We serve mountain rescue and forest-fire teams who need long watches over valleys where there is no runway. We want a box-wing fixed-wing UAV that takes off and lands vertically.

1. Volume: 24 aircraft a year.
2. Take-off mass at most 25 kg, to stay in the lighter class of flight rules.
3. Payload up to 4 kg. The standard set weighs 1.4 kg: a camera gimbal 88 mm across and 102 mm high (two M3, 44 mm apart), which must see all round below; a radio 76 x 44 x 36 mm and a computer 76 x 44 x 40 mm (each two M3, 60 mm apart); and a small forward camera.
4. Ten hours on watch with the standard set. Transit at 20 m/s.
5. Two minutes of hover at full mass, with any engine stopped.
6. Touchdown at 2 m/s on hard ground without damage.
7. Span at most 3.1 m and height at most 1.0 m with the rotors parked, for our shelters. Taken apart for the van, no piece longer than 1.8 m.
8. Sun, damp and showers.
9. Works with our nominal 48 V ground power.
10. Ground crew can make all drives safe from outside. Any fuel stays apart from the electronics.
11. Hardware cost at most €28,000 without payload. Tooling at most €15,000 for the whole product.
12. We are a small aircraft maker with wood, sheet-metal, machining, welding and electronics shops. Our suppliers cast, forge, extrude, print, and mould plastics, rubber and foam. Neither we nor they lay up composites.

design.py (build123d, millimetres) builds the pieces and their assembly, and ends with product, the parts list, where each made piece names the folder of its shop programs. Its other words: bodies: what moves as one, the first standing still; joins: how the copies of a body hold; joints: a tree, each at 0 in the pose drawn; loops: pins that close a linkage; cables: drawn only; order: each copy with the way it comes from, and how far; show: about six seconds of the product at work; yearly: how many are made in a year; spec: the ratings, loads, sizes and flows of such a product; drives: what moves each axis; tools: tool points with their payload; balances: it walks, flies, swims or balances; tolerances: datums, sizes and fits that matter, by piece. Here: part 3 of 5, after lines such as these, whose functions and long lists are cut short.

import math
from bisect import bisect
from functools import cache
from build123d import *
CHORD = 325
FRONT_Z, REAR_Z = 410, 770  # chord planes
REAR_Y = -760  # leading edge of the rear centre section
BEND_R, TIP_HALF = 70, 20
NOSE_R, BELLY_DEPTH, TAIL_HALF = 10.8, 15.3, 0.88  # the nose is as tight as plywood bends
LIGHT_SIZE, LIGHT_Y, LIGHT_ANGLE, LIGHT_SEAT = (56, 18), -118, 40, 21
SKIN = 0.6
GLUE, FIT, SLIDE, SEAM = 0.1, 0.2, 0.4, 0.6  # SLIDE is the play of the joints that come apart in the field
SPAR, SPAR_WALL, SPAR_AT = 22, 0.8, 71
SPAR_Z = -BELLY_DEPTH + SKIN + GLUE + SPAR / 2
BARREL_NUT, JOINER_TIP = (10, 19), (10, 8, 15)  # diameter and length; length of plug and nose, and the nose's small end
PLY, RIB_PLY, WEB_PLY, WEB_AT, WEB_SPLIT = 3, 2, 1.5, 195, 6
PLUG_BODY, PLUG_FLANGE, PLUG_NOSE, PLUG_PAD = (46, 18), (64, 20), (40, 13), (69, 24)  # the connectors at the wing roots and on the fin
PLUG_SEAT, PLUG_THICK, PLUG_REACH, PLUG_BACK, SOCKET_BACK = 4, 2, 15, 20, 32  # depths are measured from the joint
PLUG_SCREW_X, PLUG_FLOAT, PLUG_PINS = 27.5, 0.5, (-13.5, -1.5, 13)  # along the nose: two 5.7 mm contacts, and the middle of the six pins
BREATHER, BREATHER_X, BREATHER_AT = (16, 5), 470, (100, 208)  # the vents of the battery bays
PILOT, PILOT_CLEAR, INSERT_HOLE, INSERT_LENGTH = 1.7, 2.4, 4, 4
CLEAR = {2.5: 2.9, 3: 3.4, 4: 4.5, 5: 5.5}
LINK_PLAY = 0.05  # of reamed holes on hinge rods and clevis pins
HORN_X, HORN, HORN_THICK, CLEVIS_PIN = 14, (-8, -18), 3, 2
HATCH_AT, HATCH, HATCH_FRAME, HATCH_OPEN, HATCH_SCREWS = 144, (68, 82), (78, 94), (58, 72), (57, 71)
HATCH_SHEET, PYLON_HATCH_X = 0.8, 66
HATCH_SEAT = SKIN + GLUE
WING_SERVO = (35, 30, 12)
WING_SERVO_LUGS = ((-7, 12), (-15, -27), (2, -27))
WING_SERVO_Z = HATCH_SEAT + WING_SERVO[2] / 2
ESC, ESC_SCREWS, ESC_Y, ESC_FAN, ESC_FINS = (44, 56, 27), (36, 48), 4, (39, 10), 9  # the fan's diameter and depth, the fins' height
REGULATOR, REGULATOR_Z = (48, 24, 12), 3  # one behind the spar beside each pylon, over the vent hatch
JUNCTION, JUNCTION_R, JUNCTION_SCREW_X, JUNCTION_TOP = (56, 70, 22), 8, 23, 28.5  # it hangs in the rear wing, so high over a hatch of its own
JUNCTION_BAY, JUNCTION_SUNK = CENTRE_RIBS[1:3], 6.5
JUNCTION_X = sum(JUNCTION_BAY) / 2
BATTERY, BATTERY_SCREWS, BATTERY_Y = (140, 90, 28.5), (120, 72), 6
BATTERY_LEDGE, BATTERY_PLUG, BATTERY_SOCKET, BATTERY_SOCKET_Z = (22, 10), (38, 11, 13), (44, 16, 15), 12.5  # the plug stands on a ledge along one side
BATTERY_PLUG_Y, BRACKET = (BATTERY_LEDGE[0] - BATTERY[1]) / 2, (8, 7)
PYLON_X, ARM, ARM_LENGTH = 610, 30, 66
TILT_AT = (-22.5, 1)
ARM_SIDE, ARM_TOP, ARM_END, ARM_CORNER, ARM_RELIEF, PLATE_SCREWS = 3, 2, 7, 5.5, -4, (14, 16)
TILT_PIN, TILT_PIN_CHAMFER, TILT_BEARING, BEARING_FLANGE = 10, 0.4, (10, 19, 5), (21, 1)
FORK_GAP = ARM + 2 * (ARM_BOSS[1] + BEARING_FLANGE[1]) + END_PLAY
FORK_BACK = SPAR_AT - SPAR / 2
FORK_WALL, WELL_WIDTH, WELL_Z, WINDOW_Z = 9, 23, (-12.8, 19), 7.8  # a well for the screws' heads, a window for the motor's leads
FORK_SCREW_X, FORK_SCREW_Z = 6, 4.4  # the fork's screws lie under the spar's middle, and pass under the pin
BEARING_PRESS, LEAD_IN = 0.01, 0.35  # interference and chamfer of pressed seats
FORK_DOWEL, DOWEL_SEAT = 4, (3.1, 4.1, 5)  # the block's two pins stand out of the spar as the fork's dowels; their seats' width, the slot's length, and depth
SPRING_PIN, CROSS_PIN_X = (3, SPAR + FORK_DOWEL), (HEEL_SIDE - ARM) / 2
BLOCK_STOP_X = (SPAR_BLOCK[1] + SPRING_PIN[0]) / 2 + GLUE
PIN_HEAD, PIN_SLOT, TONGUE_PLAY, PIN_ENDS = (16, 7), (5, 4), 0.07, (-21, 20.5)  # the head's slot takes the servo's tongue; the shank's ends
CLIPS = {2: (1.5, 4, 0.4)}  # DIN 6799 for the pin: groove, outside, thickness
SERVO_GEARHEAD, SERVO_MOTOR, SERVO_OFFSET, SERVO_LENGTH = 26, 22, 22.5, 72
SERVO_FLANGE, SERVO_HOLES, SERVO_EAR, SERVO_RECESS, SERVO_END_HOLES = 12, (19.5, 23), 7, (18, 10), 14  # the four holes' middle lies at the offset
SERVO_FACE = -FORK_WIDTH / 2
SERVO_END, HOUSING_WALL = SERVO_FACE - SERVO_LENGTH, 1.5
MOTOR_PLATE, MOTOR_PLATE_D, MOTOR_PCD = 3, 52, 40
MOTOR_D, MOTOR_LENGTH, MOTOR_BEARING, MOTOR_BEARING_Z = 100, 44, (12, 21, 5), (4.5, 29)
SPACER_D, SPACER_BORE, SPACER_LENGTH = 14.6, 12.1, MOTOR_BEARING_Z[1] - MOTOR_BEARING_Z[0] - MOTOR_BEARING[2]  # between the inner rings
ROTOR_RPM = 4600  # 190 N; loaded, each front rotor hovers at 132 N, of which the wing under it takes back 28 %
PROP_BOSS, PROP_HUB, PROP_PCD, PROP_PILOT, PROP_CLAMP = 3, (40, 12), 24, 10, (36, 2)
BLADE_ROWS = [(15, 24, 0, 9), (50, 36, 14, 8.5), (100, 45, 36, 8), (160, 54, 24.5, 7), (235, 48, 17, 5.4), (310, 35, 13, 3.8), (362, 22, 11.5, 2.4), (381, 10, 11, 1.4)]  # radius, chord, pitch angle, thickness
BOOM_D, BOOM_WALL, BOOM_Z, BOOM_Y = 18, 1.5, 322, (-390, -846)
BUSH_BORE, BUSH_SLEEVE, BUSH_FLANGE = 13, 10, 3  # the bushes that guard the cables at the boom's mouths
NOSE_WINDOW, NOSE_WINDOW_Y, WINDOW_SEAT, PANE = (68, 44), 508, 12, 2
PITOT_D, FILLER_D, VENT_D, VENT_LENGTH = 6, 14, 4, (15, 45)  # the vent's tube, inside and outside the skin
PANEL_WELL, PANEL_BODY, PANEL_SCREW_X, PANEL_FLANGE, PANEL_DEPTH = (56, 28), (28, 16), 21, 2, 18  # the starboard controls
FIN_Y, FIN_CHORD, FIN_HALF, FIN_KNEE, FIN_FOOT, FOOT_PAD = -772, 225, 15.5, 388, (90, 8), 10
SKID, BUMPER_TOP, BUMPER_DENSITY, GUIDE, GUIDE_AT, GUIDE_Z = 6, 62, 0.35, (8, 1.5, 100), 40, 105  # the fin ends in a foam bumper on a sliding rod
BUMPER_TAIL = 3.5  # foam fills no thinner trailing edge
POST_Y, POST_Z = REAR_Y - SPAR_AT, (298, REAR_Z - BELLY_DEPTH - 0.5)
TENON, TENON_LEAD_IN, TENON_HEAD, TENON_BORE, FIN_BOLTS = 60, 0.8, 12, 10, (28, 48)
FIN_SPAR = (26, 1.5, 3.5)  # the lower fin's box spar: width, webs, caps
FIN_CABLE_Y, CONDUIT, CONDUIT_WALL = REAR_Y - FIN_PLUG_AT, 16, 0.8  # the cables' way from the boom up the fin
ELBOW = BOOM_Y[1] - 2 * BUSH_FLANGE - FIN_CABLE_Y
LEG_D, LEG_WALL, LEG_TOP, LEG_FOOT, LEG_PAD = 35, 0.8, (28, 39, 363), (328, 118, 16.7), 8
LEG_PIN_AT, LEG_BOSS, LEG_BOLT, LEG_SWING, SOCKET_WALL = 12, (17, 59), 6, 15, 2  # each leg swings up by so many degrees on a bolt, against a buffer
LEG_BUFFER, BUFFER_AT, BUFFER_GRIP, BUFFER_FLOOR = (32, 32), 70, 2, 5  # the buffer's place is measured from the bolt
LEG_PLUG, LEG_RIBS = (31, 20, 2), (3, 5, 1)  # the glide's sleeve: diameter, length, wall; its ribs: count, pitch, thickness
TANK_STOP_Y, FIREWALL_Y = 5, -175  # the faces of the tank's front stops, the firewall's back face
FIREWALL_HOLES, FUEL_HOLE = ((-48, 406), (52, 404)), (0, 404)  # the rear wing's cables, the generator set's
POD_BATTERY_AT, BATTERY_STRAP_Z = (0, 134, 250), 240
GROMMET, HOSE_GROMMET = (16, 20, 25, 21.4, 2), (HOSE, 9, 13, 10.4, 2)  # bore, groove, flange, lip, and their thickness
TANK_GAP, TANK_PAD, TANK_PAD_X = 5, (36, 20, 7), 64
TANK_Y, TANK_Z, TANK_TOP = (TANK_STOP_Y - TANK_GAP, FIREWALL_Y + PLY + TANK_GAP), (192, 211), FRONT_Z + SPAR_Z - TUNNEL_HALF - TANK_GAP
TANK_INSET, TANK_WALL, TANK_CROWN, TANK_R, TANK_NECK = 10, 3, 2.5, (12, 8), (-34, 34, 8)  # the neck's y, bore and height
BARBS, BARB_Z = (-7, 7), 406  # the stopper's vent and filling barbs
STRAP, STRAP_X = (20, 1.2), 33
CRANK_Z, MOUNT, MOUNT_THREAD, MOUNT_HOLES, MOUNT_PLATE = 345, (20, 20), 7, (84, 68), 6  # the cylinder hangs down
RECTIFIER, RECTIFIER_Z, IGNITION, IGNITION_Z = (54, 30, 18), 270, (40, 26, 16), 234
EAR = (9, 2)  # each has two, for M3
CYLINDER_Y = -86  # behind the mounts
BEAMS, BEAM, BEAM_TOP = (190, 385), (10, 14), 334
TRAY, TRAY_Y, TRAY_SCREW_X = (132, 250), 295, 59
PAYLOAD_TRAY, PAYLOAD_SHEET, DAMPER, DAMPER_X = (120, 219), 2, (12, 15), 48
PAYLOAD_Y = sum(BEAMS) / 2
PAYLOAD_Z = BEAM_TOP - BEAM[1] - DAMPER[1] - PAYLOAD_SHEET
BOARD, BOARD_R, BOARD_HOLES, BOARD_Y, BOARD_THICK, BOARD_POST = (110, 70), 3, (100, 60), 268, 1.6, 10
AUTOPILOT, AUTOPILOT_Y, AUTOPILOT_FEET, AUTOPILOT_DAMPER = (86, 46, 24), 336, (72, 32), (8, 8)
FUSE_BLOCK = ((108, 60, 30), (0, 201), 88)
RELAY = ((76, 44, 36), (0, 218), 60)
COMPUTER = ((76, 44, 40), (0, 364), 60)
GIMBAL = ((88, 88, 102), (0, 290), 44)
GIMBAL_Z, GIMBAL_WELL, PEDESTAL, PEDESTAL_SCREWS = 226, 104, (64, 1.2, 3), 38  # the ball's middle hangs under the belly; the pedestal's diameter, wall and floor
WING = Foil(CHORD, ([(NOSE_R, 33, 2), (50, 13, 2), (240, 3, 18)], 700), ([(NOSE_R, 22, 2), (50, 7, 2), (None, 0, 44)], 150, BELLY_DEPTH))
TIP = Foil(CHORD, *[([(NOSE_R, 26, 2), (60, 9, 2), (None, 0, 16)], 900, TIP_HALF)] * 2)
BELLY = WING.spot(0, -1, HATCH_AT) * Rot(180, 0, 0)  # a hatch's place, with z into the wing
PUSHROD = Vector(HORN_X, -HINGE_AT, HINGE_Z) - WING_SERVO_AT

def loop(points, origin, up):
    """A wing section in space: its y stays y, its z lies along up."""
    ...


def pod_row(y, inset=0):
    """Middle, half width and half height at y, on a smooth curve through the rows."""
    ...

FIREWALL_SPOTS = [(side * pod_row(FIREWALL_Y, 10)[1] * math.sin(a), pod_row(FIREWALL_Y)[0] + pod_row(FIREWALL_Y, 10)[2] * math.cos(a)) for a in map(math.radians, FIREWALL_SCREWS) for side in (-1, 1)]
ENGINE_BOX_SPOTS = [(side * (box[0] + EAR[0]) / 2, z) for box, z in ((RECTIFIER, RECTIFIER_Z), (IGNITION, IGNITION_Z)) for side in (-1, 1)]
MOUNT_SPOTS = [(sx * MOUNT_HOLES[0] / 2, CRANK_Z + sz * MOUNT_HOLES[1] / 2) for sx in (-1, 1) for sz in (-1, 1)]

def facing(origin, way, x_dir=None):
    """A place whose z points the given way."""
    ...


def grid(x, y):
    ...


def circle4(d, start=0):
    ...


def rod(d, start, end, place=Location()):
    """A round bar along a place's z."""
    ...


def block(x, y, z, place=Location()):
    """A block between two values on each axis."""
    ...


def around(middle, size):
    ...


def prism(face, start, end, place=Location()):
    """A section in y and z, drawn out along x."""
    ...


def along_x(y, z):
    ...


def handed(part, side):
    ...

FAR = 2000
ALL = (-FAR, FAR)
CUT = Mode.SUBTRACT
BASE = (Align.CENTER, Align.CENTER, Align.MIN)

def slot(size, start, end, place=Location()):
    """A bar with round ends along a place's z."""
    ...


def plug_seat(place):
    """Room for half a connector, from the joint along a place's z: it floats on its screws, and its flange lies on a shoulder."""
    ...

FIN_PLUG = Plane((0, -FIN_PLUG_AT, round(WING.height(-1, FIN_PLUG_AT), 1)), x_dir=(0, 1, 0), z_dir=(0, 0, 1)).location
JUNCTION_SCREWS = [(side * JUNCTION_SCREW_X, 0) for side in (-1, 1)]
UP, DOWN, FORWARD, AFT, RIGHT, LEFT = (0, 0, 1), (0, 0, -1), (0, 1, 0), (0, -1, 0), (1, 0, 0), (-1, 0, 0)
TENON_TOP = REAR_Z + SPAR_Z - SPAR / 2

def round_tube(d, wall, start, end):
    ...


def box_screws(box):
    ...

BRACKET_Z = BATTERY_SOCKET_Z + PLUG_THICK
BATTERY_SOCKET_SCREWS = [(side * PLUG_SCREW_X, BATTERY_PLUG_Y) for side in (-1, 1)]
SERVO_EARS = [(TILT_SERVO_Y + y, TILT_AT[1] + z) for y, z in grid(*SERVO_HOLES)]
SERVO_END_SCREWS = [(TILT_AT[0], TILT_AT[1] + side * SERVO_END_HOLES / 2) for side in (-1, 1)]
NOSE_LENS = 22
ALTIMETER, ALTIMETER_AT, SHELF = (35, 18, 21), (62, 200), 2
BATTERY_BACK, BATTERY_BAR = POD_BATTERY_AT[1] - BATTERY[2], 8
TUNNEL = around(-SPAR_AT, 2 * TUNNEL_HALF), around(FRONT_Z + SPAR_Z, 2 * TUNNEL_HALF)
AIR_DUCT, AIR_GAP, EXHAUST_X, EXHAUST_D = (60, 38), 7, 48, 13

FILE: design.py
# ================================================================ fin
def fin_size(z):
    """Chord and half thickness at height z."""
    share = min((z - FOOT_PAD) / (FIN_KNEE - FOOT_PAD), 1)
    return [low + (high - low) * share for low, high in zip(FIN_FOOT, (FIN_CHORD, FIN_HALF))]


def fin_loop(z, inset=0):
    """The tip panel's section, scaled to the fin at height z; from the fin's leading edge."""
    (chord, half), short = fin_size(z), 6 * bool(inset)
    return loop([(y * (chord - inset - short) / CHORD - inset, x * (half - inset) / TIP_HALF) for y, x in TIP.points()], (0, 0, z), RIGHT)


def fin_body(low, high, inset=0):
    return Solid.make_loft([fin_loop(low, inset), fin_loop(high, inset)], ruled=True)


POST_AT = POST_Y - FIN_Y
FIN_WAY = FIN_CABLE_Y - FIN_Y
FIN_TOP = REAR_Z - BELLY_DEPTH
FIN_WALL, FIN_FLOORS = 0.9, (510, 630, TENON_TOP - sum(FIN_BOLTS) / 2)


def post_room(size, low, high):
    return block(around(0, size), around(POST_AT, size), (low, high))


def fin_way(d):
    """The cables' way: an elbow from the boom's end, then straight up."""
    start, bend, end = Vector(0, BOOM_Y[1] - FIN_Y, BOOM_Z), Vector(0, FIN_WAY + ELBOW, BOOM_Z), Vector(0, FIN_WAY, BOOM_Z + ELBOW)
    path = Wire([Edge.make_line(start, bend), Edge.make_tangent_arc(bend, AFT, end), Edge.make_line(end, (0, FIN_WAY, FIN_FLOORS[1]))])
    return Solid.sweep(Face(Wire([Edge.make_circle(d / 2, Plane(start, z_dir=AFT))])), path)


FIN_SOCKET = Pos(0, REAR_Y, REAR_Z) * FIN_PLUG * Rot(180, 0, 0)


def make_upper_fin():
    """Its crown holds the socket that the rear wing's plug drops into. Under it the cables leave their conduit and spread to the contacts."""
    floors = [block(ALL, ALL, around(z, 1.2)) for z in FIN_FLOORS]
    socket = Pos(0, -FIN_Y, 0) * FIN_SOCKET

    def crown(gap):
        """The rear wing's underside, and room for the cradle's heel."""
        return [prism(WING.face(-gap), -50, 50, Pos(0, REAR_Y - FIN_Y, REAR_Z)), block(ALL, (FAR, REAR_Y - FIN_Y - 42 - gap), (FIN_TOP - 7 - gap, FAR))]

    with BuildPart() as part:
        add(fin_body(FIN_KNEE + GLUE, REAR_Z))
        add(fin_body(FIN_KNEE + 1.5, REAR_Z - 1, FIN_WALL).cut(*floors, fin_way(CONDUIT + 2 * CONDUIT_WALL)).cut(*crown(1.6), block(around(0, PLUG_PAD[0]), ALL, (-4, PLUG_SEAT + 6), socket)), mode=CUT)
        add(crown(2 * FIT), mode=CUT)
        add([post_room(SPAR + FIT, 0, REAR_Z), rod(CONDUIT, 0, FIN_FLOORS[1] + 2, Pos(0, FIN_WAY)), slot((PLUG_NOSE[0], CONDUIT), 0, FIN_TOP - FIN_FLOORS[2] + 4, socket), *plug_seat(socket)], mode=CUT)
        add([rod(10, FIN_KNEE, FIN_TOP - 12, Pos(0, y)) for y in (-24, -150)] + [rod(11, -30, 30, along_x(POST_AT, TENON_TOP - drop)) for drop in FIN_BOLTS], mode=CUT)
    return part.part


def make_lower_fin():
    """It takes the boom, and is the third foot: a box spar carries the post's line down to the bumper, whose rod slides in a guide ahead of it."""
    axis, end, guide = facing((0, 0, BOOM_Z), AFT), FIN_Y - BOOM_Y[1] + BUSH_FLANGE, Pos(0, -GUIDE_AT)
    floors = [block(ALL, ALL, around(z, 1.2)) for z in (GUIDE_Z, 200, POST_Z[0] - 0.6)]
    width, web, cap = FIN_SPAR
    with BuildPart() as part:
        add(fin_body(BUMPER_TOP, FIN_KNEE))
        add(fin_body(BUMPER_TOP + 3, FIN_KNEE - 2, FIN_WALL).cut(*floors, rod(BOOM_D + 3, 0, end + 2, axis), rod(GUIDE[0] + 4, 0, GUIDE_Z, guide))
            .cut(block(ALL, around(POST_AT, width), ALL)).cut(fin_way(CONDUIT + 2 * CONDUIT_WALL)), mode=CUT)
        add(fin_body(BUMPER_TOP + 6, POST_Z[0] - 4, cap) & block(ALL, around(POST_AT, width - 2 * web), ALL), mode=CUT)
        add([rod(6, -width, width, facing((0, POST_AT, z), AFT)) for z in (160, 250)], mode=CUT)  # powder leaves through these
        add([post_room(SPAR + FIT, POST_Z[0], REAR_Z), fin_way(CONDUIT), rod(GUIDE[0] + SLIDE, 0, GUIDE_Z + 2, guide)], mode=CUT)
        add([rod(BOOM_D + FIT, -1, end + GLUE, axis), rod(8, BUMPER_TOP + 3, POST_Z[0] + 8, Pos(0, -22)), rod(6, BUMPER_TOP + 3, GUIDE_Z + 2, Pos(0, POST_AT - width / 2 - 5)),
             *(rod(8, FIN_KNEE - 4, FIN_KNEE, Pos(0, y)) for y in (-26, -150))], mode=CUT)
    return part.part


def bumper_body():
    with BuildPart() as part:
        with BuildSketch(Plane.YZ):
            Polygon((-GUIDE_AT, BUMPER_TOP), *((-fin_size(z)[0] - GLUE, z) for z in (BUMPER_TOP, SKID)), (-GUIDE_AT, SKID), align=None)
        extrude(amount=BUMPER_TAIL / 2, both=True)
        add(fin_body(SKID, BUMPER_TOP))
    return part.part


def make_fin_bumper():
    """The fin's lowest part but for the skid, in cellular polyurethane: it gives 35 mm under 0.9 kN. Its seams are"""
    with BuildPart() as part:
        add(bumper_body())
        add(rod(GUIDE[0] + SLIDE, 0, BUMPER_TOP, Pos(0, -GUIDE_AT)), mode=CUT)
    return part.part


def make_fin_guide():
    """Keeps the bumper from folding sideways."""
    return round_tube(*GUIDE[:2], 0, GUIDE[2])


def make_fin_foot():
    """The skid under the bumper, with a spigot for the guide."""
    with BuildPart() as part:
        add([fin_body(0, SKID), rod(GUIDE[0] - 2 * GUIDE[1] - FIT, SKID - 1, SKID + 12, Pos(0, -GUIDE_AT))])
    return part.part


# ================================================================ inside the pod
def upright(y):
    """A sketch plane across the pod; it extrudes aft."""
    return Plane.XZ.offset(-y)


def frame_outline(y, inset):
    """An oval of four arcs that lies inside the pod's section."""
    middle, wide, high = pod_row(y, inset)
    small = 0.9 * wide * wide / high + 0.1 * wide
    lift = high - small
    shift = (lift * lift - (wide - small) ** 2) / (2 * (wide - small))
    way = Vector(shift, lift).normalized()
    corner = Vector(0, lift) + way * small
    spots = [(corner.X, corner.Y), (0, high), (-corner.X, corner.Y), (-wide, 0), (-corner.X, -corner.Y), (0, -high), (corner.X, -corner.Y), (wide, 0), (corner.X, corner.Y)]
    return Face(Wire([Edge.make_three_point_arc(*((x, middle + z) for x, z in spots[k:k + 3])) for k in (0, 2, 4, 6)]))


def make_firewall():
    with BuildPart() as part:
        with BuildSketch(upright(FIREWALL_Y + PLY)):
            add(frame_outline(FIREWALL_Y, 4.8))
            for spots, d in ((FIREWALL_SPOTS + ENGINE_BOX_SPOTS, CLEAR[3]), (MOUNT_SPOTS, CLEAR[5]), (FIREWALL_HOLES, GROMMET[1]), ([FUEL_HOLE], HOSE_GROMMET[1])):
                with Locations(spots):
                    Circle(d / 2, mode=CUT)
        extrude(amount=PLY)
    return part.part


TANK_MIDDLE = (TANK_TOP + sum(TANK_Z) / 2) / 2


def tank_side():
    """The tank from the side: flat on top and below, where its straps lie, and crowned at both ends."""
    (front, back), (front_z, back_z) = TANK_Y, TANK_Z
    with BuildSketch() as outline:
        with BuildLine():
            ends = [ThreePointArc((y + crown, z), (y, TANK_MIDDLE), (y + crown, TANK_TOP)) for y, z, crown in ((front, front_z, -TANK_CROWN), (back, back_z, TANK_CROWN))]
            for end in (0, 1):
                Line(ends[0] @ end, ends[1] @ end)
        make_face()
        fillet(outline.vertices(), TANK_R[0])
    return outline.face()


@cache
def tank_body(inset):
    """The tank's outside, or what lies a wall's thickness inside it."""
    front, back = TANK_Y
    taper = math.degrees(math.atan2(pod_row(front)[1] - pod_row(back)[1], front - back))
    side = Face(tank_side().outer_wire().offset_2d(-inset)) if inset else tank_side()
    with BuildPart() as part:
        with BuildSketch(upright(front + 1)):
            add(frame_outline(front + 1, TANK_INSET + inset))
        extrude(amount=front - back + 2, taper=taper)
        add(prism(side, -200, 200), mode=Mode.INTERSECT)
        fillet([edge for edge in part.edges() if edge.center().X ** 2 > 1 and edge.geom_type != GeomType.LINE], TANK_R[1] - inset)
    return part.part.solid()


def tank_neck(inset):
    y, bore, high = TANK_NECK
    return rod(bore + 2 * (TANK_WALL - inset), TANK_TOP - 2 * TANK_WALL, TANK_TOP + high, Pos(0, y))


def make_fuel_tank():
    """Moulded in one piece, and leak-tested at 0.2 bar. It hangs from the joiner's tunnel in two straps, and drops out when the cowl is off."""
    with BuildPart() as part:
        add([tank_body(0), tank_neck(0)])
        add([tank_body(TANK_WALL), tank_neck(TANK_WALL)], mode=CUT)
        chamfer(part.edges().filter_by(GeomType.CIRCLE).filter_by(lambda edge: abs(edge.radius - TANK_NECK[1] / 2) < 0.01).sort_by(Axis.Z)[0], TANK_WALL - 0.5)
    return part.part


def make_tank_pad():
    """Drawn at its free thickness."""
    with BuildPart() as part:
        Box(*TANK_PAD, align=BASE)
        fillet(part.edges().filter_by(Axis.Z), 3)
    return part.part


def make_gimbal_pedestal():
    """Hangs under the payload tray, and holds the gimbal out of the belly."""
    d, wall, floor = PEDESTAL
    high = PAYLOAD_Z - GIMBAL_Z
    with BuildPart() as part:
        Cylinder(d / 2, high, align=BASE)
        add(rod(d - 2 * wall, floor, high), mode=CUT)
        with Locations([(x, y, high - 8) for x, y in grid(PEDESTAL_SCREWS, PEDESTAL_SCREWS)]):
            Cylinder(4.6, 8, align=BASE)
            Cylinder(INSERT_HOLE / 2, 8, align=BASE, mode=CUT)
        add([rod(CLEAR[3], 0, floor, Pos(x, y)) for x, y in pitch_holes(GIMBAL)] + [rod(28, 0, floor)], mode=CUT)
    return part.part


PEDESTAL_SPOTS = [(GIMBAL[1][0] + x, GIMBAL[1][1] + y) for x, y in grid(PEDESTAL_SCREWS, PEDESTAL_SCREWS)]
TRAY_SCREWS = [(side * TRAY_SCREW_X, y) for y in BEAMS for side in (-1, 1)]
DAMPER_SPOTS = [(side * DAMPER_X, y) for y in BEAMS for side in (-1, 1)]
BOARD_SPOTS = [(x, BOARD_Y + y) for x, y in grid(*BOARD_HOLES)]

AUTOPILOT_SPOTS = [(x, AUTOPILOT_Y + y) for x, y in grid(*AUTOPILOT_FEET)]
TRAY_WAYS = ((54, 336, 12), (-54, 336, 12))


def make_avionics_tray():
    with BuildPart() as part:
        with BuildSketch(Plane.XY.offset(BEAM_TOP)):
            with Locations((0, TRAY_Y)):
                RectangleRounded(*TRAY, 24)
            with Locations(TRAY_SCREWS + BOARD_SPOTS + box_screws(FUSE_BLOCK)):
                Circle(CLEAR[3] / 2, mode=CUT)
            with Locations((0, BOARD_Y - 4)):
                RectangleRounded(76, 56, 10, mode=CUT)
            for x, y, d in TRAY_WAYS:
                with Locations((x, y)):
                    Circle(d / 2, mode=CUT)
        extrude(amount=PLY)
    return part.part


def make_payload_tray():
    """Comes out through the belly hatch with its sensors, after four screws."""
    with BuildPart() as part:
        with BuildSketch(Plane.XY.offset(PAYLOAD_Z)):
            with Locations((0, PAYLOAD_Y)):
                RectangleRounded(*PAYLOAD_TRAY, 16)
            with Locations(DAMPER_SPOTS + box_screws(RELAY) + box_screws(COMPUTER) + PEDESTAL_SPOTS):
                Circle(CLEAR[3] / 2, mode=CUT)
            with Locations([(0, y) for y in (246, 334)]):
                SlotOverall(90, 34, mode=CUT)
            with Locations(GIMBAL[1]):
                Circle(16, mode=CUT)
            with Locations([(side * 46, PAYLOAD_Y) for side in (-1, 1)]):
                SlotOverall(30, 14, rotation=90, mode=CUT)
        extrude(amount=PAYLOAD_SHEET)
    return part.part


def make_nose_pane():
    return slot(NOSE_WINDOW, 0, PANE)


def make_power_board():
    with BuildPart() as part:
        with BuildSketch():
            RectangleRounded(*BOARD, BOARD_R)
            with Locations(grid(*BOARD_HOLES)):
                Circle(3.2 / 2, mode=CUT)
        extrude(amount=BOARD_THICK)
    return part.part


# ================================================================ bought: motors, propellers, servos
def make_motor_stator():
    """Base, bearing hub and the wound stack of 24 teeth; along z from the mounting face."""
    bore, outside, width = MOTOR_BEARING
    with BuildPart() as part:
        Cylinder(MOTOR_D / 2 - 0.5, 2.5, align=BASE)
        Cylinder(MOTOR_PLATE_D / 2, 7, align=BASE)
        Cylinder(15, MOTOR_BEARING_Z[1] + width, align=BASE)
        with BuildSketch(Plane.XY.offset(13)):
            Circle(44)
            with PolarLocations(39.5, 24):
                Rectangle(12, 3, mode=CUT)
            with PolarLocations(23, 6):
                Circle(6, mode=CUT)
        extrude(amount=20)
        add([rod(outside - BEARING_PRESS, 0, MOTOR_BEARING_Z[0] + width), rod(outside - 2, 0, MOTOR_LENGTH), rod(outside - BEARING_PRESS, MOTOR_BEARING_Z[1], MOTOR_LENGTH)], mode=CUT)
        add([rod(4, 0, 7, Pos(x, y)) for x, y in circle4(MOTOR_PCD)], mode=CUT)
    return part.part


PROP_Z = MOTOR_LENGTH + PROP_BOSS


def make_motor_bell():
    """Drum, magnet ring, shaft and propeller pilot."""
    with BuildPart() as part:
        add(rod(MOTOR_D, 3.2, MOTOR_LENGTH))
        fillet(part.edges().filter_by(GeomType.CIRCLE).sort_by(Axis.Z)[-1], 3)
        add([rod(MOTOR_D - 3, 0, 12), rod(89.2, 0, MOTOR_LENGTH - 2.5)], mode=CUT)
        with BuildSketch(Plane.XY.offset(MOTOR_LENGTH)):
            with PolarLocations(33, 6):
                SlotOverall(22, 10, rotation=90)
        extrude(amount=-3, mode=CUT)
        add([rod(PROP_HUB[0], MOTOR_LENGTH - 6, PROP_Z), rod(MOTOR_BEARING[0], MOTOR_BEARING_Z[0] + 0.2, PROP_Z), rod(SPACER_D, MOTOR_BEARING_Z[1] + MOTOR_BEARING[2], PROP_Z), rod(PROP_PILOT - 0.05, PROP_Z, PROP_Z + 6)])
        add([rod(5, 0, MOTOR_BEARING_Z[0] + 12), *(rod(4, MOTOR_LENGTH - 6, PROP_Z, Pos(x, y)) for x, y in circle4(PROP_PCD, 45))], mode=CUT)
    return part.part


@cache
def propeller():
    """30 x 18 inches, with narrow blades that serve both hover and cruise, right-handed about +z"""
    section = [(-0.6, 0.04), (-0.3, 0.5), (0.05, 0.7), (0.3, 0.5), (0.4, 0), (0.3, -0.3), (0.05, -0.3), (-0.3, -0.15), (-0.6, -0.08)]
    wires = []
    for radius, chord, pitch, thick in BLADE_ROWS:
        places = [(Pos(radius, 0, PROP_HUB[1] / 2) * Rot(pitch, 0, 0) * Pos(0, y * chord, (z - 0.2) * thick)).position for y, z in section]
        wires.append(Wire([Edge.make_spline(places, parameters=list(range(len(places)))), Edge.make_line(places[-1], places[0])]))
    blade = Solid.make_loft(wires)
    with BuildPart() as part:
        Cylinder(PROP_HUB[0] / 2, PROP_HUB[1], align=BASE)
        add([blade, blade.rotate(Axis.Z, 180)])
        add([rod(PROP_PILOT, 0, PROP_HUB[1]), *(rod(4.2, 0, PROP_HUB[1], Pos(x, y)) for x, y in circle4(PROP_PCD, 45))], mode=CUT)
    return part.part


def make_right_hand_propeller():
    return propeller()


def make_left_hand_propeller():
    return handed(propeller(), -1)


def make_tilt_servo():
    """About its output axis, which lies along x."""
    with BuildPart() as part:
        with BuildSketch(Plane.YZ.offset(SERVO_FACE)):
            Circle(SERVO_GEARHEAD / 2)
            with Locations((-SERVO_OFFSET, 0)):
                Circle(SERVO_MOTOR / 2)
        extrude(amount=-SERVO_LENGTH)
        with BuildSketch(Plane.YZ.offset(SERVO_FACE)):
            with Locations((-SERVO_OFFSET, 0)):
                RectangleRounded(*(pitch + SERVO_EAR for pitch in SERVO_HOLES), SERVO_EAR / 2)
                with GridLocations(*SERVO_HOLES, 2, 2):
                    Circle(CLEAR[3] / 2, mode=CUT)
        extrude(amount=-SERVO_FLANGE)
        add([rod(SERVO_RECESS[0], SERVO_FACE - SERVO_RECESS[1], 0, along_x(0, 0)), rod(10.1, SERVO_FACE - SERVO_RECESS[1] - 4, 0, along_x(0, 0))], mode=CUT)
        add([rod(3, SERVO_END, SERVO_END + 6, along_x(0, z - TILT_AT[1])) for _, z in SERVO_END_SCREWS], mode=CUT)
    return part.part


def make_tilt_servo_coupling():
    """The servo's output: a steel hub with a tongue."""
    face, floor = PIN_ENDS[0] - PIN_HEAD[1] - FIT, SERVO_FACE - SERVO_RECESS[1]
    with BuildPart() as part:
        add(block((face, face + PIN_SLOT[1]), around(0, PIN_HEAD[0] - 1), around(0, PIN_SLOT[0] - TONGUE_PLAY)))
        chamfer(part.faces().sort_by(Axis.X)[-1].edges(), 0.5)
        add([rod(PIN_HEAD[0], floor + 0.3, face, along_x(0, 0)), rod(10, floor - 4, face, along_x(0, 0))])
    return part.part


WING_SERVO_TOP = HORN_X - 3


def make_wing_servo():
    """In its hatch's frame."""
    with BuildPart() as part:
        add(block((WING_SERVO_TOP - WING_SERVO[0], WING_SERVO_TOP), (7.5 - WING_SERVO[1], 7.5), (HATCH_SEAT, HATCH_SEAT + WING_SERVO[2])))
        fillet(part.edges().filter_by(Axis.X), 1)
        add([block(around(x, 7), around(y - math.copysign(1.5, y), 10), (HATCH_SEAT, HATCH_SEAT + 3.5)) for x, y in WING_SERVO_LUGS])
        add([rod(5.1, WING_SERVO_TOP - 4, HORN_X, along_x(0, WING_SERVO_Z)), *(rod(2.5, 0, 5, Pos(x, y)) for x, y in WING_SERVO_LUGS)], mode=CUT)
    return part.part


def make_wing_servo_arm():
    with BuildPart() as part:
        with BuildSketch(Plane.YZ):
            SlotCenterPoint(Vector(HORN) / 2, HORN, 5.4)
            Circle(4)
            with Locations(HORN):
                Circle((CLEVIS_PIN + LINK_PLAY) / 2, mode=CUT)
        extrude(amount=HORN_THICK / 2, both=True)
        add(rod(5, WING_SERVO_TOP - 4 - HORN_X, 0, along_x(0, 0)))
    return part.part


CLEVIS = 6


def make_pushrod():
    """A carbon rod with a clevis at each end, from the servo's arm along -y."""
    length = PUSHROD.length
    with BuildPart() as part:
        with BuildSketch(Plane.YZ):
            with Locations((-6.5, 0), (6.5 - length, 0)):
                SlotOverall(17.4, 4.4)
            with Locations((0, 0), (-length, 0)):
                Circle((CLEVIS_PIN + LINK_PLAY) / 2, mode=CUT)
        extrude(amount=CLEVIS / 2, both=True)
        add([block(around(0, HORN_THICK + 0.4), around(y, 18), ALL) for y in (0, -length)], mode=CUT)
        add(rod(3, 12, length - 12, facing((0, 0, 0), AFT)))
    return part.part


def case(size, tapped=(), corner=3, depth=6):
    """A bought box that stands on z = 0, with tapped holes in that face."""
    with BuildPart() as part:
        Box(*size, align=BASE)
        fillet(part.edges().filter_by(Axis.Z), corner)
        if tapped:
            add([rod(3, 0, depth, Pos(x, y)) for x, y in tapped], mode=CUT)
    return part.part


def pitch_holes(box):
    return [(-box[2] / 2, 0), (box[2] / 2, 0)]


def make_motor_controller():
    """The fan stands on z = 0 and blows through the fins, which are open to both sides; the potted board lies over them."""
    d, deep = ESC_FAN
    with BuildPart() as part:
        add(case(ESC, grid(*ESC_SCREWS)))
        with BuildSketch():
            Circle(d / 2)
            Circle(9, mode=CUT)
            with PolarLocations(d / 4 + 3, 7):
                Rectangle(d / 2, 1.2, rotation=20, mode=CUT)
        extrude(amount=deep, mode=CUT)
        with Locations((0, 0, deep)):
            with GridLocations(0, 4.4, 1, 9):
                Box(ESC[0], 3, ESC_FINS, align=BASE, mode=CUT)
    return part.part


# ================================================================ bought: generator set, battery, avionics, sensors
GENERATOR, FAN = (84, 32), (80, 14)
FAN_Y = MOUNT_PLATE + GENERATOR[1]
PLUG_Z, EXHAUST_END, MUFFLER, CARBURETTOR_X, SHROUD_WALL = -112, -146, (34, -30), -68, 0.5  # under the crank; the muffler's diameter and z
SHROUD_Y = (-FAN_Y + 2, CYLINDER_Y - 35)


def make_engine():
    """Crankcase, finned cylinder, plug, carburettor with its servo, and muffler; from the mounts' face on the crank axis."""
    axis, y = facing((0, 0, 0), AFT), CYLINDER_Y
    with BuildPart() as part:
        add([rod(40, FAN_Y + FAN[1], 60, axis), rod(58, 58, 118, axis), rod(32, PLUG_Z + 20, 0, Pos(0, y)), rod(12, PLUG_Z, 0, Pos(0, y))])
        with BuildSketch(*[Plane.XY.offset(-44 - 7 * k) for k in range(8)]):
            with Locations((0, y)):
                RectangleRounded(58, 58, 12)
        extrude(amount=2)
        add([rod(16, CARBURETTOR_X + 2, 36, along_x(y, -34)), block((CARBURETTOR_X, -46), around(y, 32), (-52, -20)), block((-62, -50), (y - 16, y - 40), (-50, -20))])
        add([rod(MUFFLER[0], -y - 28, -y + 30, facing((EXHAUST_X, 0, MUFFLER[1]), AFT)), rod(EXHAUST_D, EXHAUST_END, MUFFLER[1], Pos(EXHAUST_X, y))])
        add(rod(EXHAUST_D - 2, EXHAUST_END, MUFFLER[1] - 10, Pos(EXHAUST_X, y)), mode=CUT)
        add(rod(12, 20, 60, axis))
    return part.part


def make_generator():
    """The starter-generator on the crankshaft, with the set's mounting plate and the fan, which draws its air through both."""
    axis = facing((0, 0, 0), AFT)
    with BuildPart() as part:
        with BuildSketch(Plane.XZ):
            RectangleRounded(MOUNT_HOLES[0] + 16, MOUNT_HOLES[1] + 16, 8)
        extrude(amount=MOUNT_PLATE)
        add([rod(GENERATOR[0], MOUNT_PLATE, FAN_Y, axis), rod(20, FAN_Y, FAN_Y + FAN[1], axis), rod(FAN[0], FAN_Y + FAN[1] - 1, FAN_Y + FAN[1], axis)])
        with BuildSketch(Plane.XZ.offset(FAN_Y)):
            with PolarLocations(FAN[0] / 2 - 6, 12):
                Rectangle(11, 1.5, rotation=25)
        extrude(amount=FAN[1])
        with BuildSketch(Plane.XZ):
            with PolarLocations(22, 6):
                Circle(9.5)
        extrude(amount=FAN_Y, mode=CUT)
        add([rod(12, 20, 60, axis), *(rod(5, 0, MOUNT_PLATE, facing((x, 0, z), AFT)) for x, z in grid(*MOUNT_HOLES))], mode=CUT)
    return part.part


def shroud_section(inset):
    """Round the fan, the muffler and the cylinder head."""
    with BuildSketch() as section:
        Polygon((-45, 45), (26, 45), (68, -14), (68, -50), (36, -97), (-33, -97), (-45, -14), align=None)
        fillet(section.vertices().group_by(Axis.Y)[-1], 40)
        fillet(section.vertices().filter_by(lambda v: v.Y < -10), 10)
        if inset:
            offset(amount=-inset)
    return section.face()


def make_engine_shroud():
    """The set's sheet-metal hood. The fan's air passes a window to the fins, then the muffler, and leaves by the duct round the exhaust pipe."""
    (front, back), duct, wall = SHROUD_Y, Pos(EXHAUST_X, CYLINDER_Y) * Rot(0, 0, 90), SHROUD_WALL
    baffle, axis = -FAN_Y - FAN[1] - 2, facing((0, 0, 0), AFT)
    with BuildPart() as part:
        with BuildSketch(upright(front)):
            add(shroud_section(0))
        extrude(amount=front - back)
        add(slot(AIR_DUCT, EXHAUST_END, -50, duct))
        split(bisect_by=Plane((EXHAUST_X, CYLINDER_Y, EXHAUST_END + 24), z_dir=(-0.6, 0.2, 1)))
        for start, end in ((front - wall, baffle + wall), (baffle, back + wall)):
            with BuildSketch(upright(start)):
                add(shroud_section(wall))
            extrude(amount=start - end, mode=CUT)
        add([slot([size - 2 * wall for size in AIR_DUCT], EXHAUST_END, -45, duct), block(around(0, 58), around(baffle, 4), (-92, -40))], mode=CUT)
        add([rod(GENERATOR[0], 0, FAN_Y, axis), rod(41, 0, 60, axis), rod(17, CARBURETTOR_X, -30, along_x(CYLINDER_Y, -34)), rod(13, PLUG_Z, -90, Pos(0, CYLINDER_Y))], mode=CUT)
    return part.part


def make_engine_mount():
    """Tapped at z = 0, with a stud at its other end."""
    with BuildPart() as part:
        Cylinder(MOUNT[0] / 2, MOUNT[1], align=BASE)
        add(rod(5, MOUNT[1], MOUNT[1] + MOUNT_PLATE))
        add(rod(5, 0, MOUNT_THREAD), mode=CUT)
    return part.part


def make_payload_damper():
    """Tapped at z = 0, with a stud at its other end."""
    with BuildPart() as part:
        Cylinder(DAMPER[0] / 2, DAMPER[1], align=BASE)
        add(rod(3, DAMPER[1], DAMPER[1] + 5))
        add(rod(3, 0, 7), mode=CUT)
    return part.part


def grommet(sizes):
    """Pushed in from one side, lip first; its groove starts at z = 0."""
    bore, groove, flange, lip, thick = sizes
    with BuildPart() as part:
        Cone(lip / 2, groove / 2 - 1, thick, rotation=(180, 0, 0), align=BASE)
        add([rod(groove, 0, PLY), rod(flange, PLY, PLY + thick)])
        add(rod(bore, -thick, PLY + thick), mode=CUT)
    return part.part


def make_autopilot_damper():
    return rod(AUTOPILOT_DAMPER[0], 0, AUTOPILOT_DAMPER[1])


def hexagon(height):
    """Tapped M3 right through."""
    with BuildPart() as part:
        with BuildSketch():
            RegularPolygon(5.5 / 2, 6, major_radius=False)
            Circle(3 / 2, mode=CUT)
        extrude(amount=height)
    return part.part


def make_board_post():
    return hexagon(BOARD_POST)


def make_tank_stopper():
    """With barbs for feed, vent and filling, a level probe, and a pickup with its filter. Drawn at its free size; its lip catches under the neck."""
    _, bore, high = TANK_NECK
    with BuildPart() as part:
        add([rod(bore + 1.2, -high - TANK_WALL, 0), rod(bore + 3, -high - TANK_WALL - 1, -high - TANK_WALL + 1), rod(bore + 6, 0, 3), rod(20, 3, 12), rod(5, -186, 0), rod(12, -196, -182), rod(4, -184, 0, Pos(10, 0))])
        add([rod(4, 0, 16), *(rod(4, 0, 16, facing((x, 0, BARB_Z - TANK_TOP - high), FORWARD)) for x in BARBS)])
    return part.part


RADIO, RECEIVER, AIRSPEED, CAMERA, GNSS = (52, 30, 12), (36, 24, 10), (24, 18, 10), (34, 34, 26), (48, 16)


def eared(size):
    """A bought box with two ears, so that it is screwed on from its own side."""
    with BuildPart() as part:
        add([case(size), block(around(0, size[0] + 2 * EAR[0]), around(0, EAR[0]), (0, EAR[1]))])
        add([rod(CLEAR[3], 0, EAR[1], Pos(side * (size[0] + EAR[0]) / 2, 0)) for side in (-1, 1)], mode=CUT)
    return part.part


def make_rectifier():
    return eared(RECTIFIER)


def make_ignition_unit():
    return eared(IGNITION)


def make_battery():
    """Its protection board, switch and fuse lie in the ledge that carries the plug."""
    with BuildPart() as part:
        add(case(BATTERY, grid(*BATTERY_SCREWS)))
        add(block(ALL, (BATTERY_LEDGE[0] - BATTERY[1] / 2, -FAR), (BATTERY_LEDGE[1], FAR)), mode=CUT)
        plug = slot(BATTERY_PLUG[:2], 0, BATTERY_PLUG[2], Pos(0, BATTERY_PLUG_Y, BATTERY_LEDGE[1]))
        add(plug.chamfer(1.5, None, plug.faces().sort_by(Axis.Z)[-1].edges()))
    return part.part


def make_battery_socket():
    """In a battery's frame. It floats on its screws, and its leads leave at a right angle."""
    place = Pos(0, BATTERY_PLUG_Y, BATTERY_SOCKET_Z)
    with BuildPart() as part:
        add([block(around(0, BATTERY_SOCKET[0]), around(0, BATTERY_SOCKET[1]), (0, BATTERY_SOCKET[2]), place), slot((PLUG_FLANGE[0], BATTERY_SOCKET[1] - 4), 0, PLUG_THICK, place)])
        add(slot([size + FIT for size in BATTERY_PLUG[:2]], 0, BATTERY_LEDGE[1] + BATTERY_PLUG[2] + 0.5 - BATTERY_SOCKET_Z, place), mode=CUT)
        chamfer(part.faces().sort_by(Axis.Z)[0].inner_wires()[0].edges(), 1)
        add([rod(PILOT_CLEAR + PLUG_FLOAT, 0, BRACKET_Z, Pos(x, y)) for x, y in BATTERY_SOCKET_SCREWS], mode=CUT)
    return part.part


def make_battery_strap():
    """Round the pod's battery and the front bars of its stand."""
    half, bar = BATTERY[0] / 2, PLUG_SCREW_X + SHELF / 2
    side = [(half, POD_BATTERY_AT[1]), (half, BATTERY_BACK), (bar, BATTERY_BACK - BATTERY_BAR)]
    with BuildSketch() as inside:
        Polygon(*((-x, y) for x, y in side), *side[::-1], align=None)
    with BuildPart() as part:
        with BuildSketch():
            add(inside.sketch)
            offset(amount=STRAP[1])
            add(inside.sketch, mode=CUT)
        extrude(amount=STRAP[0] / 2, both=True)
    return part.part


def make_battery_junction():
    """From its lid's face, which looks down; two screws pass through the case beside the lid."""
    with BuildPart() as part:
        add(case(JUNCTION, corner=JUNCTION_R))
        with BuildSketch():
            RectangleRounded(2 * JUNCTION_SCREW_X - 7, JUNCTION[1] - 4, 2)
            RectangleRounded(2 * JUNCTION_SCREW_X - 9, JUNCTION[1] - 6, 1, mode=CUT)
        extrude(amount=1, mode=CUT)
        add([rod(CLEAR[3], 0, JUNCTION[2], Pos(x, y)) + rod(6.5, 0, JUNCTION_SUNK, Pos(x, y)) for x, y in JUNCTION_SCREWS], mode=CUT)
    return part.part


def make_tank_strap():
    """Round the tank and over the joiner's tunnel."""
    (front, back), (tunnel_y, tunnel_z) = TANK_Y, TUNNEL
    corner = TANK_CROWN + TANK_R[0] / 2
    with BuildSketch() as inside:
        add(tank_side())
        Polygon((front - corner, TANK_TOP - 2), (tunnel_y[1], tunnel_z[1]), (tunnel_y[0], tunnel_z[1]), (back + corner, TANK_TOP - 2), align=None)
    with BuildPart() as part:
        with BuildSketch(Plane.YZ):
            add(inside.sketch)
            offset(amount=STRAP[1])
            add(inside.sketch, mode=CUT)
        extrude(amount=STRAP[0] / 2, both=True)
    return part.part


def lidded(box):
    """A sealed box of bus bars and bolted fuses, with the seam of its lid."""
    size = box[0]
    with BuildPart() as part:
        add(case(size, pitch_holes(box), depth=8))
        with BuildSketch(Plane.XY.offset(size[2])):
            RectangleRounded(size[0] - 6, size[1] - 6, 2)
            RectangleRounded(size[0] - 8, size[1] - 8, 1, mode=CUT)
        extrude(amount=-1, mode=CUT)
    return part.part


def panel_part(knob):
    """A control with a flange for two screws; its knob or plug stays inside its well."""
    with BuildPart() as part:
        add([slot(PANEL_BODY, -PANEL_DEPTH, 0), slot((2 * PANEL_SCREW_X + 10, PANEL_BODY[1] + 6), 0, PANEL_FLANGE), slot(knob, 0, WINDOW_SEAT - 1)])
        add([rod(CLEAR[3], 0, PANEL_FLANGE, Pos(side * PANEL_SCREW_X, 0)) for side in (-1, 1)], mode=CUT)
    return part.part


def make_wing_regulator():
    return case(REGULATOR, corner=2)


def make_autopilot():
    with BuildPart() as part:
        add(case((*AUTOPILOT[:2], 14), corner=4))
        add(block(around(0, 38), around(0, 38), (14, AUTOPILOT[2])))
        with Locations([(x, y, 14) for x in (-32, 32) for y in (-14, 0, 14)]):
            Box(5, 10, 8, mode=CUT)
    return part.part


def make_satellite_receiver():
    with BuildPart() as part:
        Cylinder(GNSS[0] / 2, GNSS[1], align=BASE)
        fillet(part.edges().sort_by(Axis.Z)[-1], 6)
    return part.part


def radio(size):
    """A radio with its whip antenna lying beside the tray."""
    with BuildPart() as part:
        add(case(size, corner=2))
        add(rod(5, 0, size[0] / 2 + 50, along_x(0, size[2] / 2)))
    return part.part


def make_telemetry_radio():
    return radio(RADIO)


def make_control_receiver():
    return radio(RECEIVER)


def make_airspeed_sensor():
    return case(AIRSPEED, corner=1)


def make_pitot_port():
    with BuildPart() as part:
        add([rod(PITOT_D, 0, 24), rod(9, 6, 9)])
        add(rod(2, 0, 24), mode=CUT)
    return part.part


def make_laser_altimeter():
    return case(ALTIMETER, corner=2)


def make_nose_camera():
    with BuildPart() as part:
        add(case(CAMERA))
        add(rod(NOSE_LENS - 2, -1.2, 0))
    return part.part


def make_relay_radio():
    return case(RELAY[0], pitch_holes(RELAY))


def make_mission_computer():
    with BuildPart() as part:
        add(case(COMPUTER[0], pitch_holes(COMPUTER)))
        with Locations([(x, 0, COMPUTER[0][2]) for x in range(-30, 31, 10)]):
            Box(5, COMPUTER[0][1], 20, mode=CUT)
    return part.part


def make_sensor_gimbal():
    """A ball with thermal and optical cameras in a yoke."""
    d, _, high = GIMBAL[0]
    with BuildPart() as part:
        Cylinder(32, 16, align=BASE)
        with Locations((0, 0, high - d / 2)):
            Sphere(d / 2)
        add(block(around(0, d + 4), around(0, 26), (8, high - d / 2 + 12)))
        add([rod(22, high - 12, high, Pos(-13, 0)), rod(18, high - 12, high, Pos(14, 0)), *(rod(3, 0, 7, Pos(x, y)) for x, y in pitch_holes(GIMBAL))], mode=CUT)
    return part.part


def make_navigation_light():
    with BuildPart() as part:
        add([slot(LIGHT_SIZE, 0, 4.5), slot((LIGHT_SIZE[0] - 8, LIGHT_SIZE[1] - 8), -7, 0)])
        add(slot((LIGHT_SIZE[0] - 4, LIGHT_SIZE[1] - 4), 3, 4.5), mode=CUT)  # the lens lies in a rim
    return part.part


def connector(male):
    """Half of a blind-mating connector, from the joint along z. The plug's tapered nose finds the socket's funnel."""
    face = PLUG_SEAT - PLUG_THICK
    with BuildPart() as part:
        add([slot(PLUG_FLANGE, face, PLUG_SEAT), slot(PLUG_BODY, PLUG_SEAT, PLUG_BACK if male else SOCKET_BACK)])
        if male:
            add(slot(PLUG_NOSE, -PLUG_REACH, face))
            chamfer(part.faces().sort_by(Axis.Z)[0].edges(), 1.5)
        else:
            add(slot([size + FIT for size in PLUG_NOSE], 0, PLUG_REACH + 1), mode=CUT)
            chamfer(part.faces().sort_by(Axis.Z)[0].inner_wires()[0].edges(), 1)
        add([rod(PILOT_CLEAR + PLUG_FLOAT, 0, PLUG_SEAT, Pos(side * PLUG_SCREW_X, 0)) for side in (-1, 1)], mode=CUT)
    return part.part


def make_breather():
    """Its flange sticks under the skin."""
    width, length = BREATHER[::-1]
    with BuildPart() as part:
        with BuildSketch(Plane.XY.offset(-SKIN - GLUE - 0.5)):
            RectangleRounded(width + 6, length + 4, 3)
        extrude(amount=0.5)
        with BuildSketch(Plane.XY.offset(-SKIN - GLUE)):
            RectangleRounded(width, length, 2)
        extrude(amount=SKIN)
    return part.part


def make_leg_buffer():
    """Drawn at its free size. It gives 19 mm under 2.8 kN, which is 85 mm and 0.6 kN at the foot."""
    with BuildPart() as part:
        Cylinder(LEG_BUFFER[0] / 2, LEG_BUFFER[1], align=BASE)
        fillet(part.edges().sort_by(Axis.Z)[0], 2)
    return part.part


def make_fuel_valve():
    with BuildPart() as part:
        add([rod(FILLER_D, -16, -0.3), rod(4, -24, -16)])
        add(rod(6, -4, 0), mode=CUT)
    return part.part


def make_vent_nipple():
    return ring(2.5, VENT_D, -VENT_LENGTH[0], VENT_LENGTH[1])


def make_leg_foot():
    """A hard glide, since the foot must slide outward for the leg to swing. Its ribs are drawn as they press in the tube."""
    (d, length, wall), (count, pitch, thick) = LEG_PLUG, LEG_RIBS
    with BuildPart() as part:
        add([rod(d, -length, 0), rod(LEG_D, 0, LEG_PAD)])
        fillet(part.edges().sort_by(Axis.Z)[-1], 3)
        chamfer(part.edges().sort_by(Axis.Z)[0], 1)
        with Locations([(0, 0, -pitch * (k + 1)) for k in range(count)]):
            Cylinder(LEG_D / 2 - LEG_WALL + 0.04, thick)
        add(rod(d - 2 * wall, -length, 0), mode=CUT)
    return part.part


# ================================================================ standard parts
HEADS = {"ISO4762": {3: (5.5, 3), 4: (7, 4), 5: (8.5, 5), 6: (10, 6)}, "ISO7380": {2.5: (4.7, 1.35), 3: (5.7, 1.65), 4: (7.6, 2.2), 5: (9.5, 2.75)}, "ISO10642": {3: (6.72, 1.86)}, "TAPPING": {2.2: (4.2, 1.8)}}
KEYS = {2.2: 1.5, 2.5: 1.5, 3: 2, 4: 2.5, 5: 3, 6: 5}


@cache
def screw(standard, d, length):
    head, high = HEADS[standard][d]
    tip = [(0.2, -length), (d / 2, 0.8 * d - length)] if standard == "TAPPING" else [(0.38 * d, -length), (d / 2, 0.12 * d - length)]
    top = 0 if standard == "ISO10642" else high
    crown = {"ISO4762": [(d / 2, 0), (head / 2, 0), (head / 2, 0.9 * high), (0.45 * head, high)], "ISO10642": [(d / 2, -high), (head / 2, 0)],
             "ISO7380": [(d / 2, 0), (head / 2, 0), (head / 2, 0.15 * high), (0.42 * head, 0.58 * high), (0.25 * head, high)],
             "TAPPING": [(d / 2, 0), (head / 2, 0), (head / 2, 0.58 * high), (head / 3, high)]}[standard]
    with BuildPart() as part:
        with BuildSketch(Plane.XZ):
            Polygon((0, -length), *tip, *crown, (0, top), align=None)
        revolve()
        with BuildSketch(Plane.XY.offset(top)):
            RegularPolygon(KEYS[d] / 2, 6, major_radius=False)
        extrude(amount=-0.55 * high, mode=CUT)
    return part.part


def dowel(d, length):
    """ISO 2338"""
    with BuildPart() as part:
        Cylinder(d / 2, length, align=BASE)
        chamfer(part.edges().filter_by(GeomType.CIRCLE), d / 10)
    return part.part


def ring(bore, outside, start, end):
    return round_tube(outside, (outside - bore) / 2, start, end)


def make_spring_pin():
    """ISO 8752, a little open."""
    d, length = SPRING_PIN
    with BuildPart() as part:
        add(ring(d - 1, d + 0.08, *around(0, length)))
        add(block((0, d), around(0, 0.4), ALL), mode=CUT)
    return part.part


def make_barrel_nut():
    """Tapped along z; a slot in its end turns it into line."""
    d, length = BARREL_NUT
    with BuildPart() as part:
        add(rod(d, *around(0, length), facing((0, 0, 0), FORWARD)))
        add([rod(5, -d, d), block(around(0, 1), (length / 2 - 1, length), ALL)], mode=CUT)
    return part.part


def make_lock_nut():
    """ISO 7040 M6"""
    with BuildPart() as part:
        with BuildSketch():
            RegularPolygon(10 / 2, 6, major_radius=False)
        extrude(amount=5.2)
        Cylinder(9.4 / 2, 7, align=BASE)
        Cylinder(LEG_BOLT / 2, 7, align=BASE, mode=CUT)
    return part.part


def make_insert():
    return ring(3, INSERT_HOLE, -INSERT_LENGTH, 0)


def make_tilt_bearing_outer():
    with BuildPart() as part:
        add([ring(12.9, TILT_BEARING[1], 0, TILT_BEARING[2]), ring(16, BEARING_FLANGE[0], TILT_BEARING[2] - BEARING_FLANGE[1], TILT_BEARING[2])])
        add(rod(16, TILT_BEARING[2] - 0.3, TILT_BEARING[2]), mode=CUT)
    return part.part


def make_tilt_bearing_inner():
    return ring(TILT_BEARING[0], 12.8, 0, TILT_BEARING[2])


def make_motor_bearing_outer():
    with BuildPart() as part:
        add(ring(15, MOTOR_BEARING[1], 0, MOTOR_BEARING[2]))
        add([rod(18, 0, 0.3), rod(18, MOTOR_BEARING[2] - 0.3, MOTOR_BEARING[2])], mode=CUT)
    return part.part


def make_motor_bearing_inner():
    return ring(MOTOR_BEARING[0], 14.9, 0, MOTOR_BEARING[2])


CLIP_PLAY = 0.05


def clevis_pin(d, grip):
    """Its head bears on z = 0; the groove lies just past the grip."""
    groove, _, thick = CLIPS[d]
    with BuildPart() as part:
        add([rod(d + 1.5, 0, 0.8), rod(d, -grip - thick - 1, 0)])
        add(ring(groove, d + 1, -grip - thick - 2 * CLIP_PLAY, -grip - CLIP_PLAY), mode=CUT)
    return part.part


def e_clip(d):
    """DIN 6799, open toward +x."""
    groove, outside, thick = CLIPS[d]
    with BuildPart() as part:
        with BuildSketch():
            Circle(outside / 2)
            Circle(groove / 2, mode=CUT)
            Rectangle(outside, 0.85 * groove, align=(Align.MIN, Align.CENTER), mode=CUT)
        extrude(amount=thick)
    return part.part


def make_clevis_pin():
    return clevis_pin(CLEVIS_PIN, CLEVIS)


def make_clevis_clip():
    return e_clip(CLEVIS_PIN)


def make_anchor_nut():
    """ISO 4032 M3"""
    return hexagon(2.4)


# ================================================================ where each copy goes, and in which order
PLACES, BODIES, JOINS, JOINTS, LOOPS, DRIVES, ORDER = {}, {"airframe": []}, [], [], [], [], []
SIDES = {1: "Right", -1: "Left"}


def xyz(vector):
    return [round(v, 4) for v in Vector(vector)]


def z_of(place):
    return Plane(place).z_dir


def copy(piece, at, body="airframe", **joins):
    """Adds a copy at its place, and joins it to others: glue=[...], press=[...]."""
    PLACES.setdefault(piece, []).append(at)
    name = f"{piece}-{len(PLACES[piece])}"
    BODIES.setdefault(body, []).append(name)
    JOINS.extend([name, other, how] for how, others in joins.items() for other in others)
    return name


def bring(steps, names, way, travel):
    steps.append({"put": names, "from": xyz(way), "travel": travel})


def put(steps, piece, at, way=None, travel=40, body="airframe", **joins):
    """A copy and its step; the first of a group only lies there, the others come along their own z unless a way is given."""
    name = copy(piece, at, body, **joins)
    if steps:
        bring(steps, [name], way or z_of(at), travel)
    else:
        steps.append({"put": [name]})
    return name


def fasten(steps, piece, places, travel=14, body="airframe", **joins):
    return [put(steps, piece, at, None, travel, body, **joins) for at in places]


def join_group(steps, name, parts, way, travel):
    steps.append({"group": name, "steps": parts})
    bring(steps, ["@" + name], way, travel)


def hinge(name, on, moves, at, axis=RIGHT, **more):
    JOINTS.append({"name": name, "type": "hinge", "on": on, "moves": moves, "at": xyz(at), "axis": list(axis), **more})


def linkage(name, moved, servo_at, servo_pin, horn_pin):
    """A servo's arm and a link that closes a parallelogram with the moved body."""
    hinge(f"{name} servo", "airframe", f"{name} servo arm", servo_at)
    hinge(f"{name} link", f"{name} servo arm", f"{name} link", servo_pin)
    LOOPS.append({"between": [f"{name} link", moved], "at": xyz(horn_pin), "axis": list(RIGHT)})


def pinned(steps, piece, clip, at, grip, way, body):
    """A headed pin along +x through a clevis, and its clip, which comes from the given side."""
    put(steps, piece, at * facing((grip / 2, 0, 0), RIGHT), travel=grip + 3, body=body)
    put(steps, clip, at * facing((-grip / 2 - CLIP_PLAY, 0, 0), LEFT, -Vector(way)), way, 6, body)


def spar_block(steps, at, spar, spar_end):
    """The block slides down the bare spar against one spring pin, and a second shuts it in; both end flush with the spar's back. at is the leading edge."""
    middle = at * Pos(0, -SPAR_AT, SPAR_Z)
    stops = [middle * facing((side * spar_end[0] * BLOCK_STOP_X, FORK_DOWEL / 2, 0), FORWARD) for side in (-1, 1)]
    put(steps, "Spring pin", stops[0], press=[spar])
    put(steps, "Spar block", middle, spar_end, 740)
    put(steps, "Spring pin", stops[1], press=[spar])


def motor(steps, name, plate):
    """Plate and motor go on the loose cradle, where a driver reaches all their screws."""
    cradle, body, base = f"{name} cradle", f"{name} rotor", plate * Pos(0, 0, MOTOR_PLATE)
    put(steps, "Motor plate", plate, body=cradle)
    fasten(steps, "Plate screw, thread lock", [base * Pos(x, y) for x, y in grid(*PLATE_SCREWS)], body=cradle)
    parts = []
    stator = put(parts, "Motor stator", base, body=cradle)
    lower, upper = ([copy("Motor bearing outer", base * Pos(0, 0, z), cradle, press=[stator]), copy("Motor bearing inner", base * Pos(0, 0, z), body)] for z in MOTOR_BEARING_Z)
    bring(parts, upper, FORWARD, 14)
    bell = put(parts, "Motor bell", base, FORWARD, 45, body, press=[lower[1], upper[1]])
    put(parts, "Bearing spacer", base * Pos(0, 0, MOTOR_BEARING_Z[1] - SPACER_LENGTH), AFT, 35, body)
    bring(parts, lower, AFT, 14)
    washer = base * Pos(0, 0, MOTOR_BEARING_Z[0]) * Rot(180, 0, 0)
    put(parts, "Shaft washer", washer, body=body)
    put(parts, "Shaft screw, thread lock", washer * Pos(0, 0, SHAFT_WASHER[2]), body=body)
    join_group(steps, f"{name} motor", parts, FORWARD, 30)
    fasten(steps, "Motor screw, thread lock", [plate * Pos(x, y) * Rot(180, 0, 0) for x, y in circle4(MOTOR_PCD)], 11, cradle)
    DRIVES.append({"joint": body, "by": [stator, bell], "rated": 5.3, "peak": 7.2, "speed": 6 * ROTOR_RPM, "brake": False})

def tilt_unit(steps, name, at, limit, hand):
    """Fork, cradle, motor and servo are built and tried on the bench. They slide into the finished wing as one, and out again after two screws."""
    cradle, body, axis, module, parts = f"{name} cradle", f"{name} rotor", at * Pos(0, *TILT_AT), [], []
    plate = axis * facing((0, ARM_LENGTH, 0), FORWARD)
    fork = put(module, "Tilt fork", at)
    put(module, "Fork bush", at, AFT, 15, glue=[fork])
    for side in SIDES:
        seat = axis * facing((side * (FORK_GAP / 2 - BEARING_FLANGE[1] + TILT_BEARING[2]), 0, 0), (-side, 0, 0))
        module.append({"put": [copy("Tilt bearing outer", seat, press=[fork]), copy("Tilt bearing inner", seat, cradle)], "path": [[-6 * side, 0, 0], [0, 0, 40]]})
    arm = put(parts, "Tilt cradle", axis, body=cradle)
    motor(parts, name, plate)
    join_group(module, cradle, parts, FORWARD, 60)
    pin = put(module, "Tilt pin", axis * along_x(0, 0), LEFT, 50, cradle)
    put(module, "Spring pin", axis * Pos(CROSS_PIN_X, 0), body=cradle, press=[arm, pin])
    servo = [copy("Tilt servo", axis), copy("Tilt servo coupling", axis, cradle)]
    bring(module, servo, LEFT, 20)
    fasten(module, "Servo screw, thread lock", [at * facing((SERVO_FACE - SERVO_FLANGE, *ear), LEFT) for ear in SERVO_EARS], 80)
    put(module, "Servo housing", at, LEFT, 80)
    fasten(module, "Case screw, thread lock", [at * facing((SERVO_END - HOUSING_WALL, *spot), LEFT) for spot in SERVO_END_SCREWS])
    join_group(steps, f"{name} tilt unit", module, FORWARD, 70)
    for x in (-FORK_SCREW_X, FORK_SCREW_X):  # with the cradle upright, a straight driver reaches them through its open side
        screw_at = at * facing((x, FORK_WALL - FORK_BACK, SPAR_Z - FORK_SCREW_Z), FORWARD)
        steps.append({"put": [copy("Fork screw, thread lock", screw_at)], "path": [[0, 37, 0], [0, 0, -25]]})
    hub = plate * Pos(0, 0, MOTOR_PLATE + PROP_Z)
    put(steps, f"{hand} hand propeller", hub, body=body)
    put(steps, "Propeller clamp", hub * Pos(0, 0, PROP_HUB[1]), body=body)
    fasten(steps, "Propeller screw, thread lock", [hub * Pos(x, y, PROP_HUB[1] + PROP_CLAMP[1]) for x, y in circle4(PROP_PCD, 45)], 25, body)
    hinge(f"{name} tilt", "airframe", cradle, axis.position, range=[0, limit])
    hinge(body, cradle, body, hub.position, FORWARD)
    DRIVES.append({"joint": f"{name} tilt", "by": servo, "rated": 5, "peak": 15, "speed": 180, "brake": False})


SHAFT_WASHER = (5.3, 15, 1.2)
UNDER = Pos(0, 0, HATCH_SEAT - HATCH_SHEET) * Rot(180, 0, 0)  # a screw's head under a hatch


def hatch_screws(steps, at):
    fasten(steps, "Skin screw", [at * Pos(x, y) * UNDER for x, y in grid(*HATCH_SCREWS)])


def controller_place(at):
    return at * Pos(PYLON_HATCH_X, 0) * BELLY * Pos(0, ESC_Y, HATCH_SEAT)


JUNCTION_HATCH = Pos(JUNCTION_X, REAR_Y, REAR_Z) * BELLY
JUNCTION_AT = JUNCTION_HATCH * Pos(0, 0, JUNCTION_TOP - JUNCTION[2])
REGULATOR_Y = -SPAR_AT - SPAR / 2 - GLUE


def vent_hatch(steps, bay):
    put(steps, "Vent hatch", bay, -z_of(bay))
    hatch_screws(steps, bay)
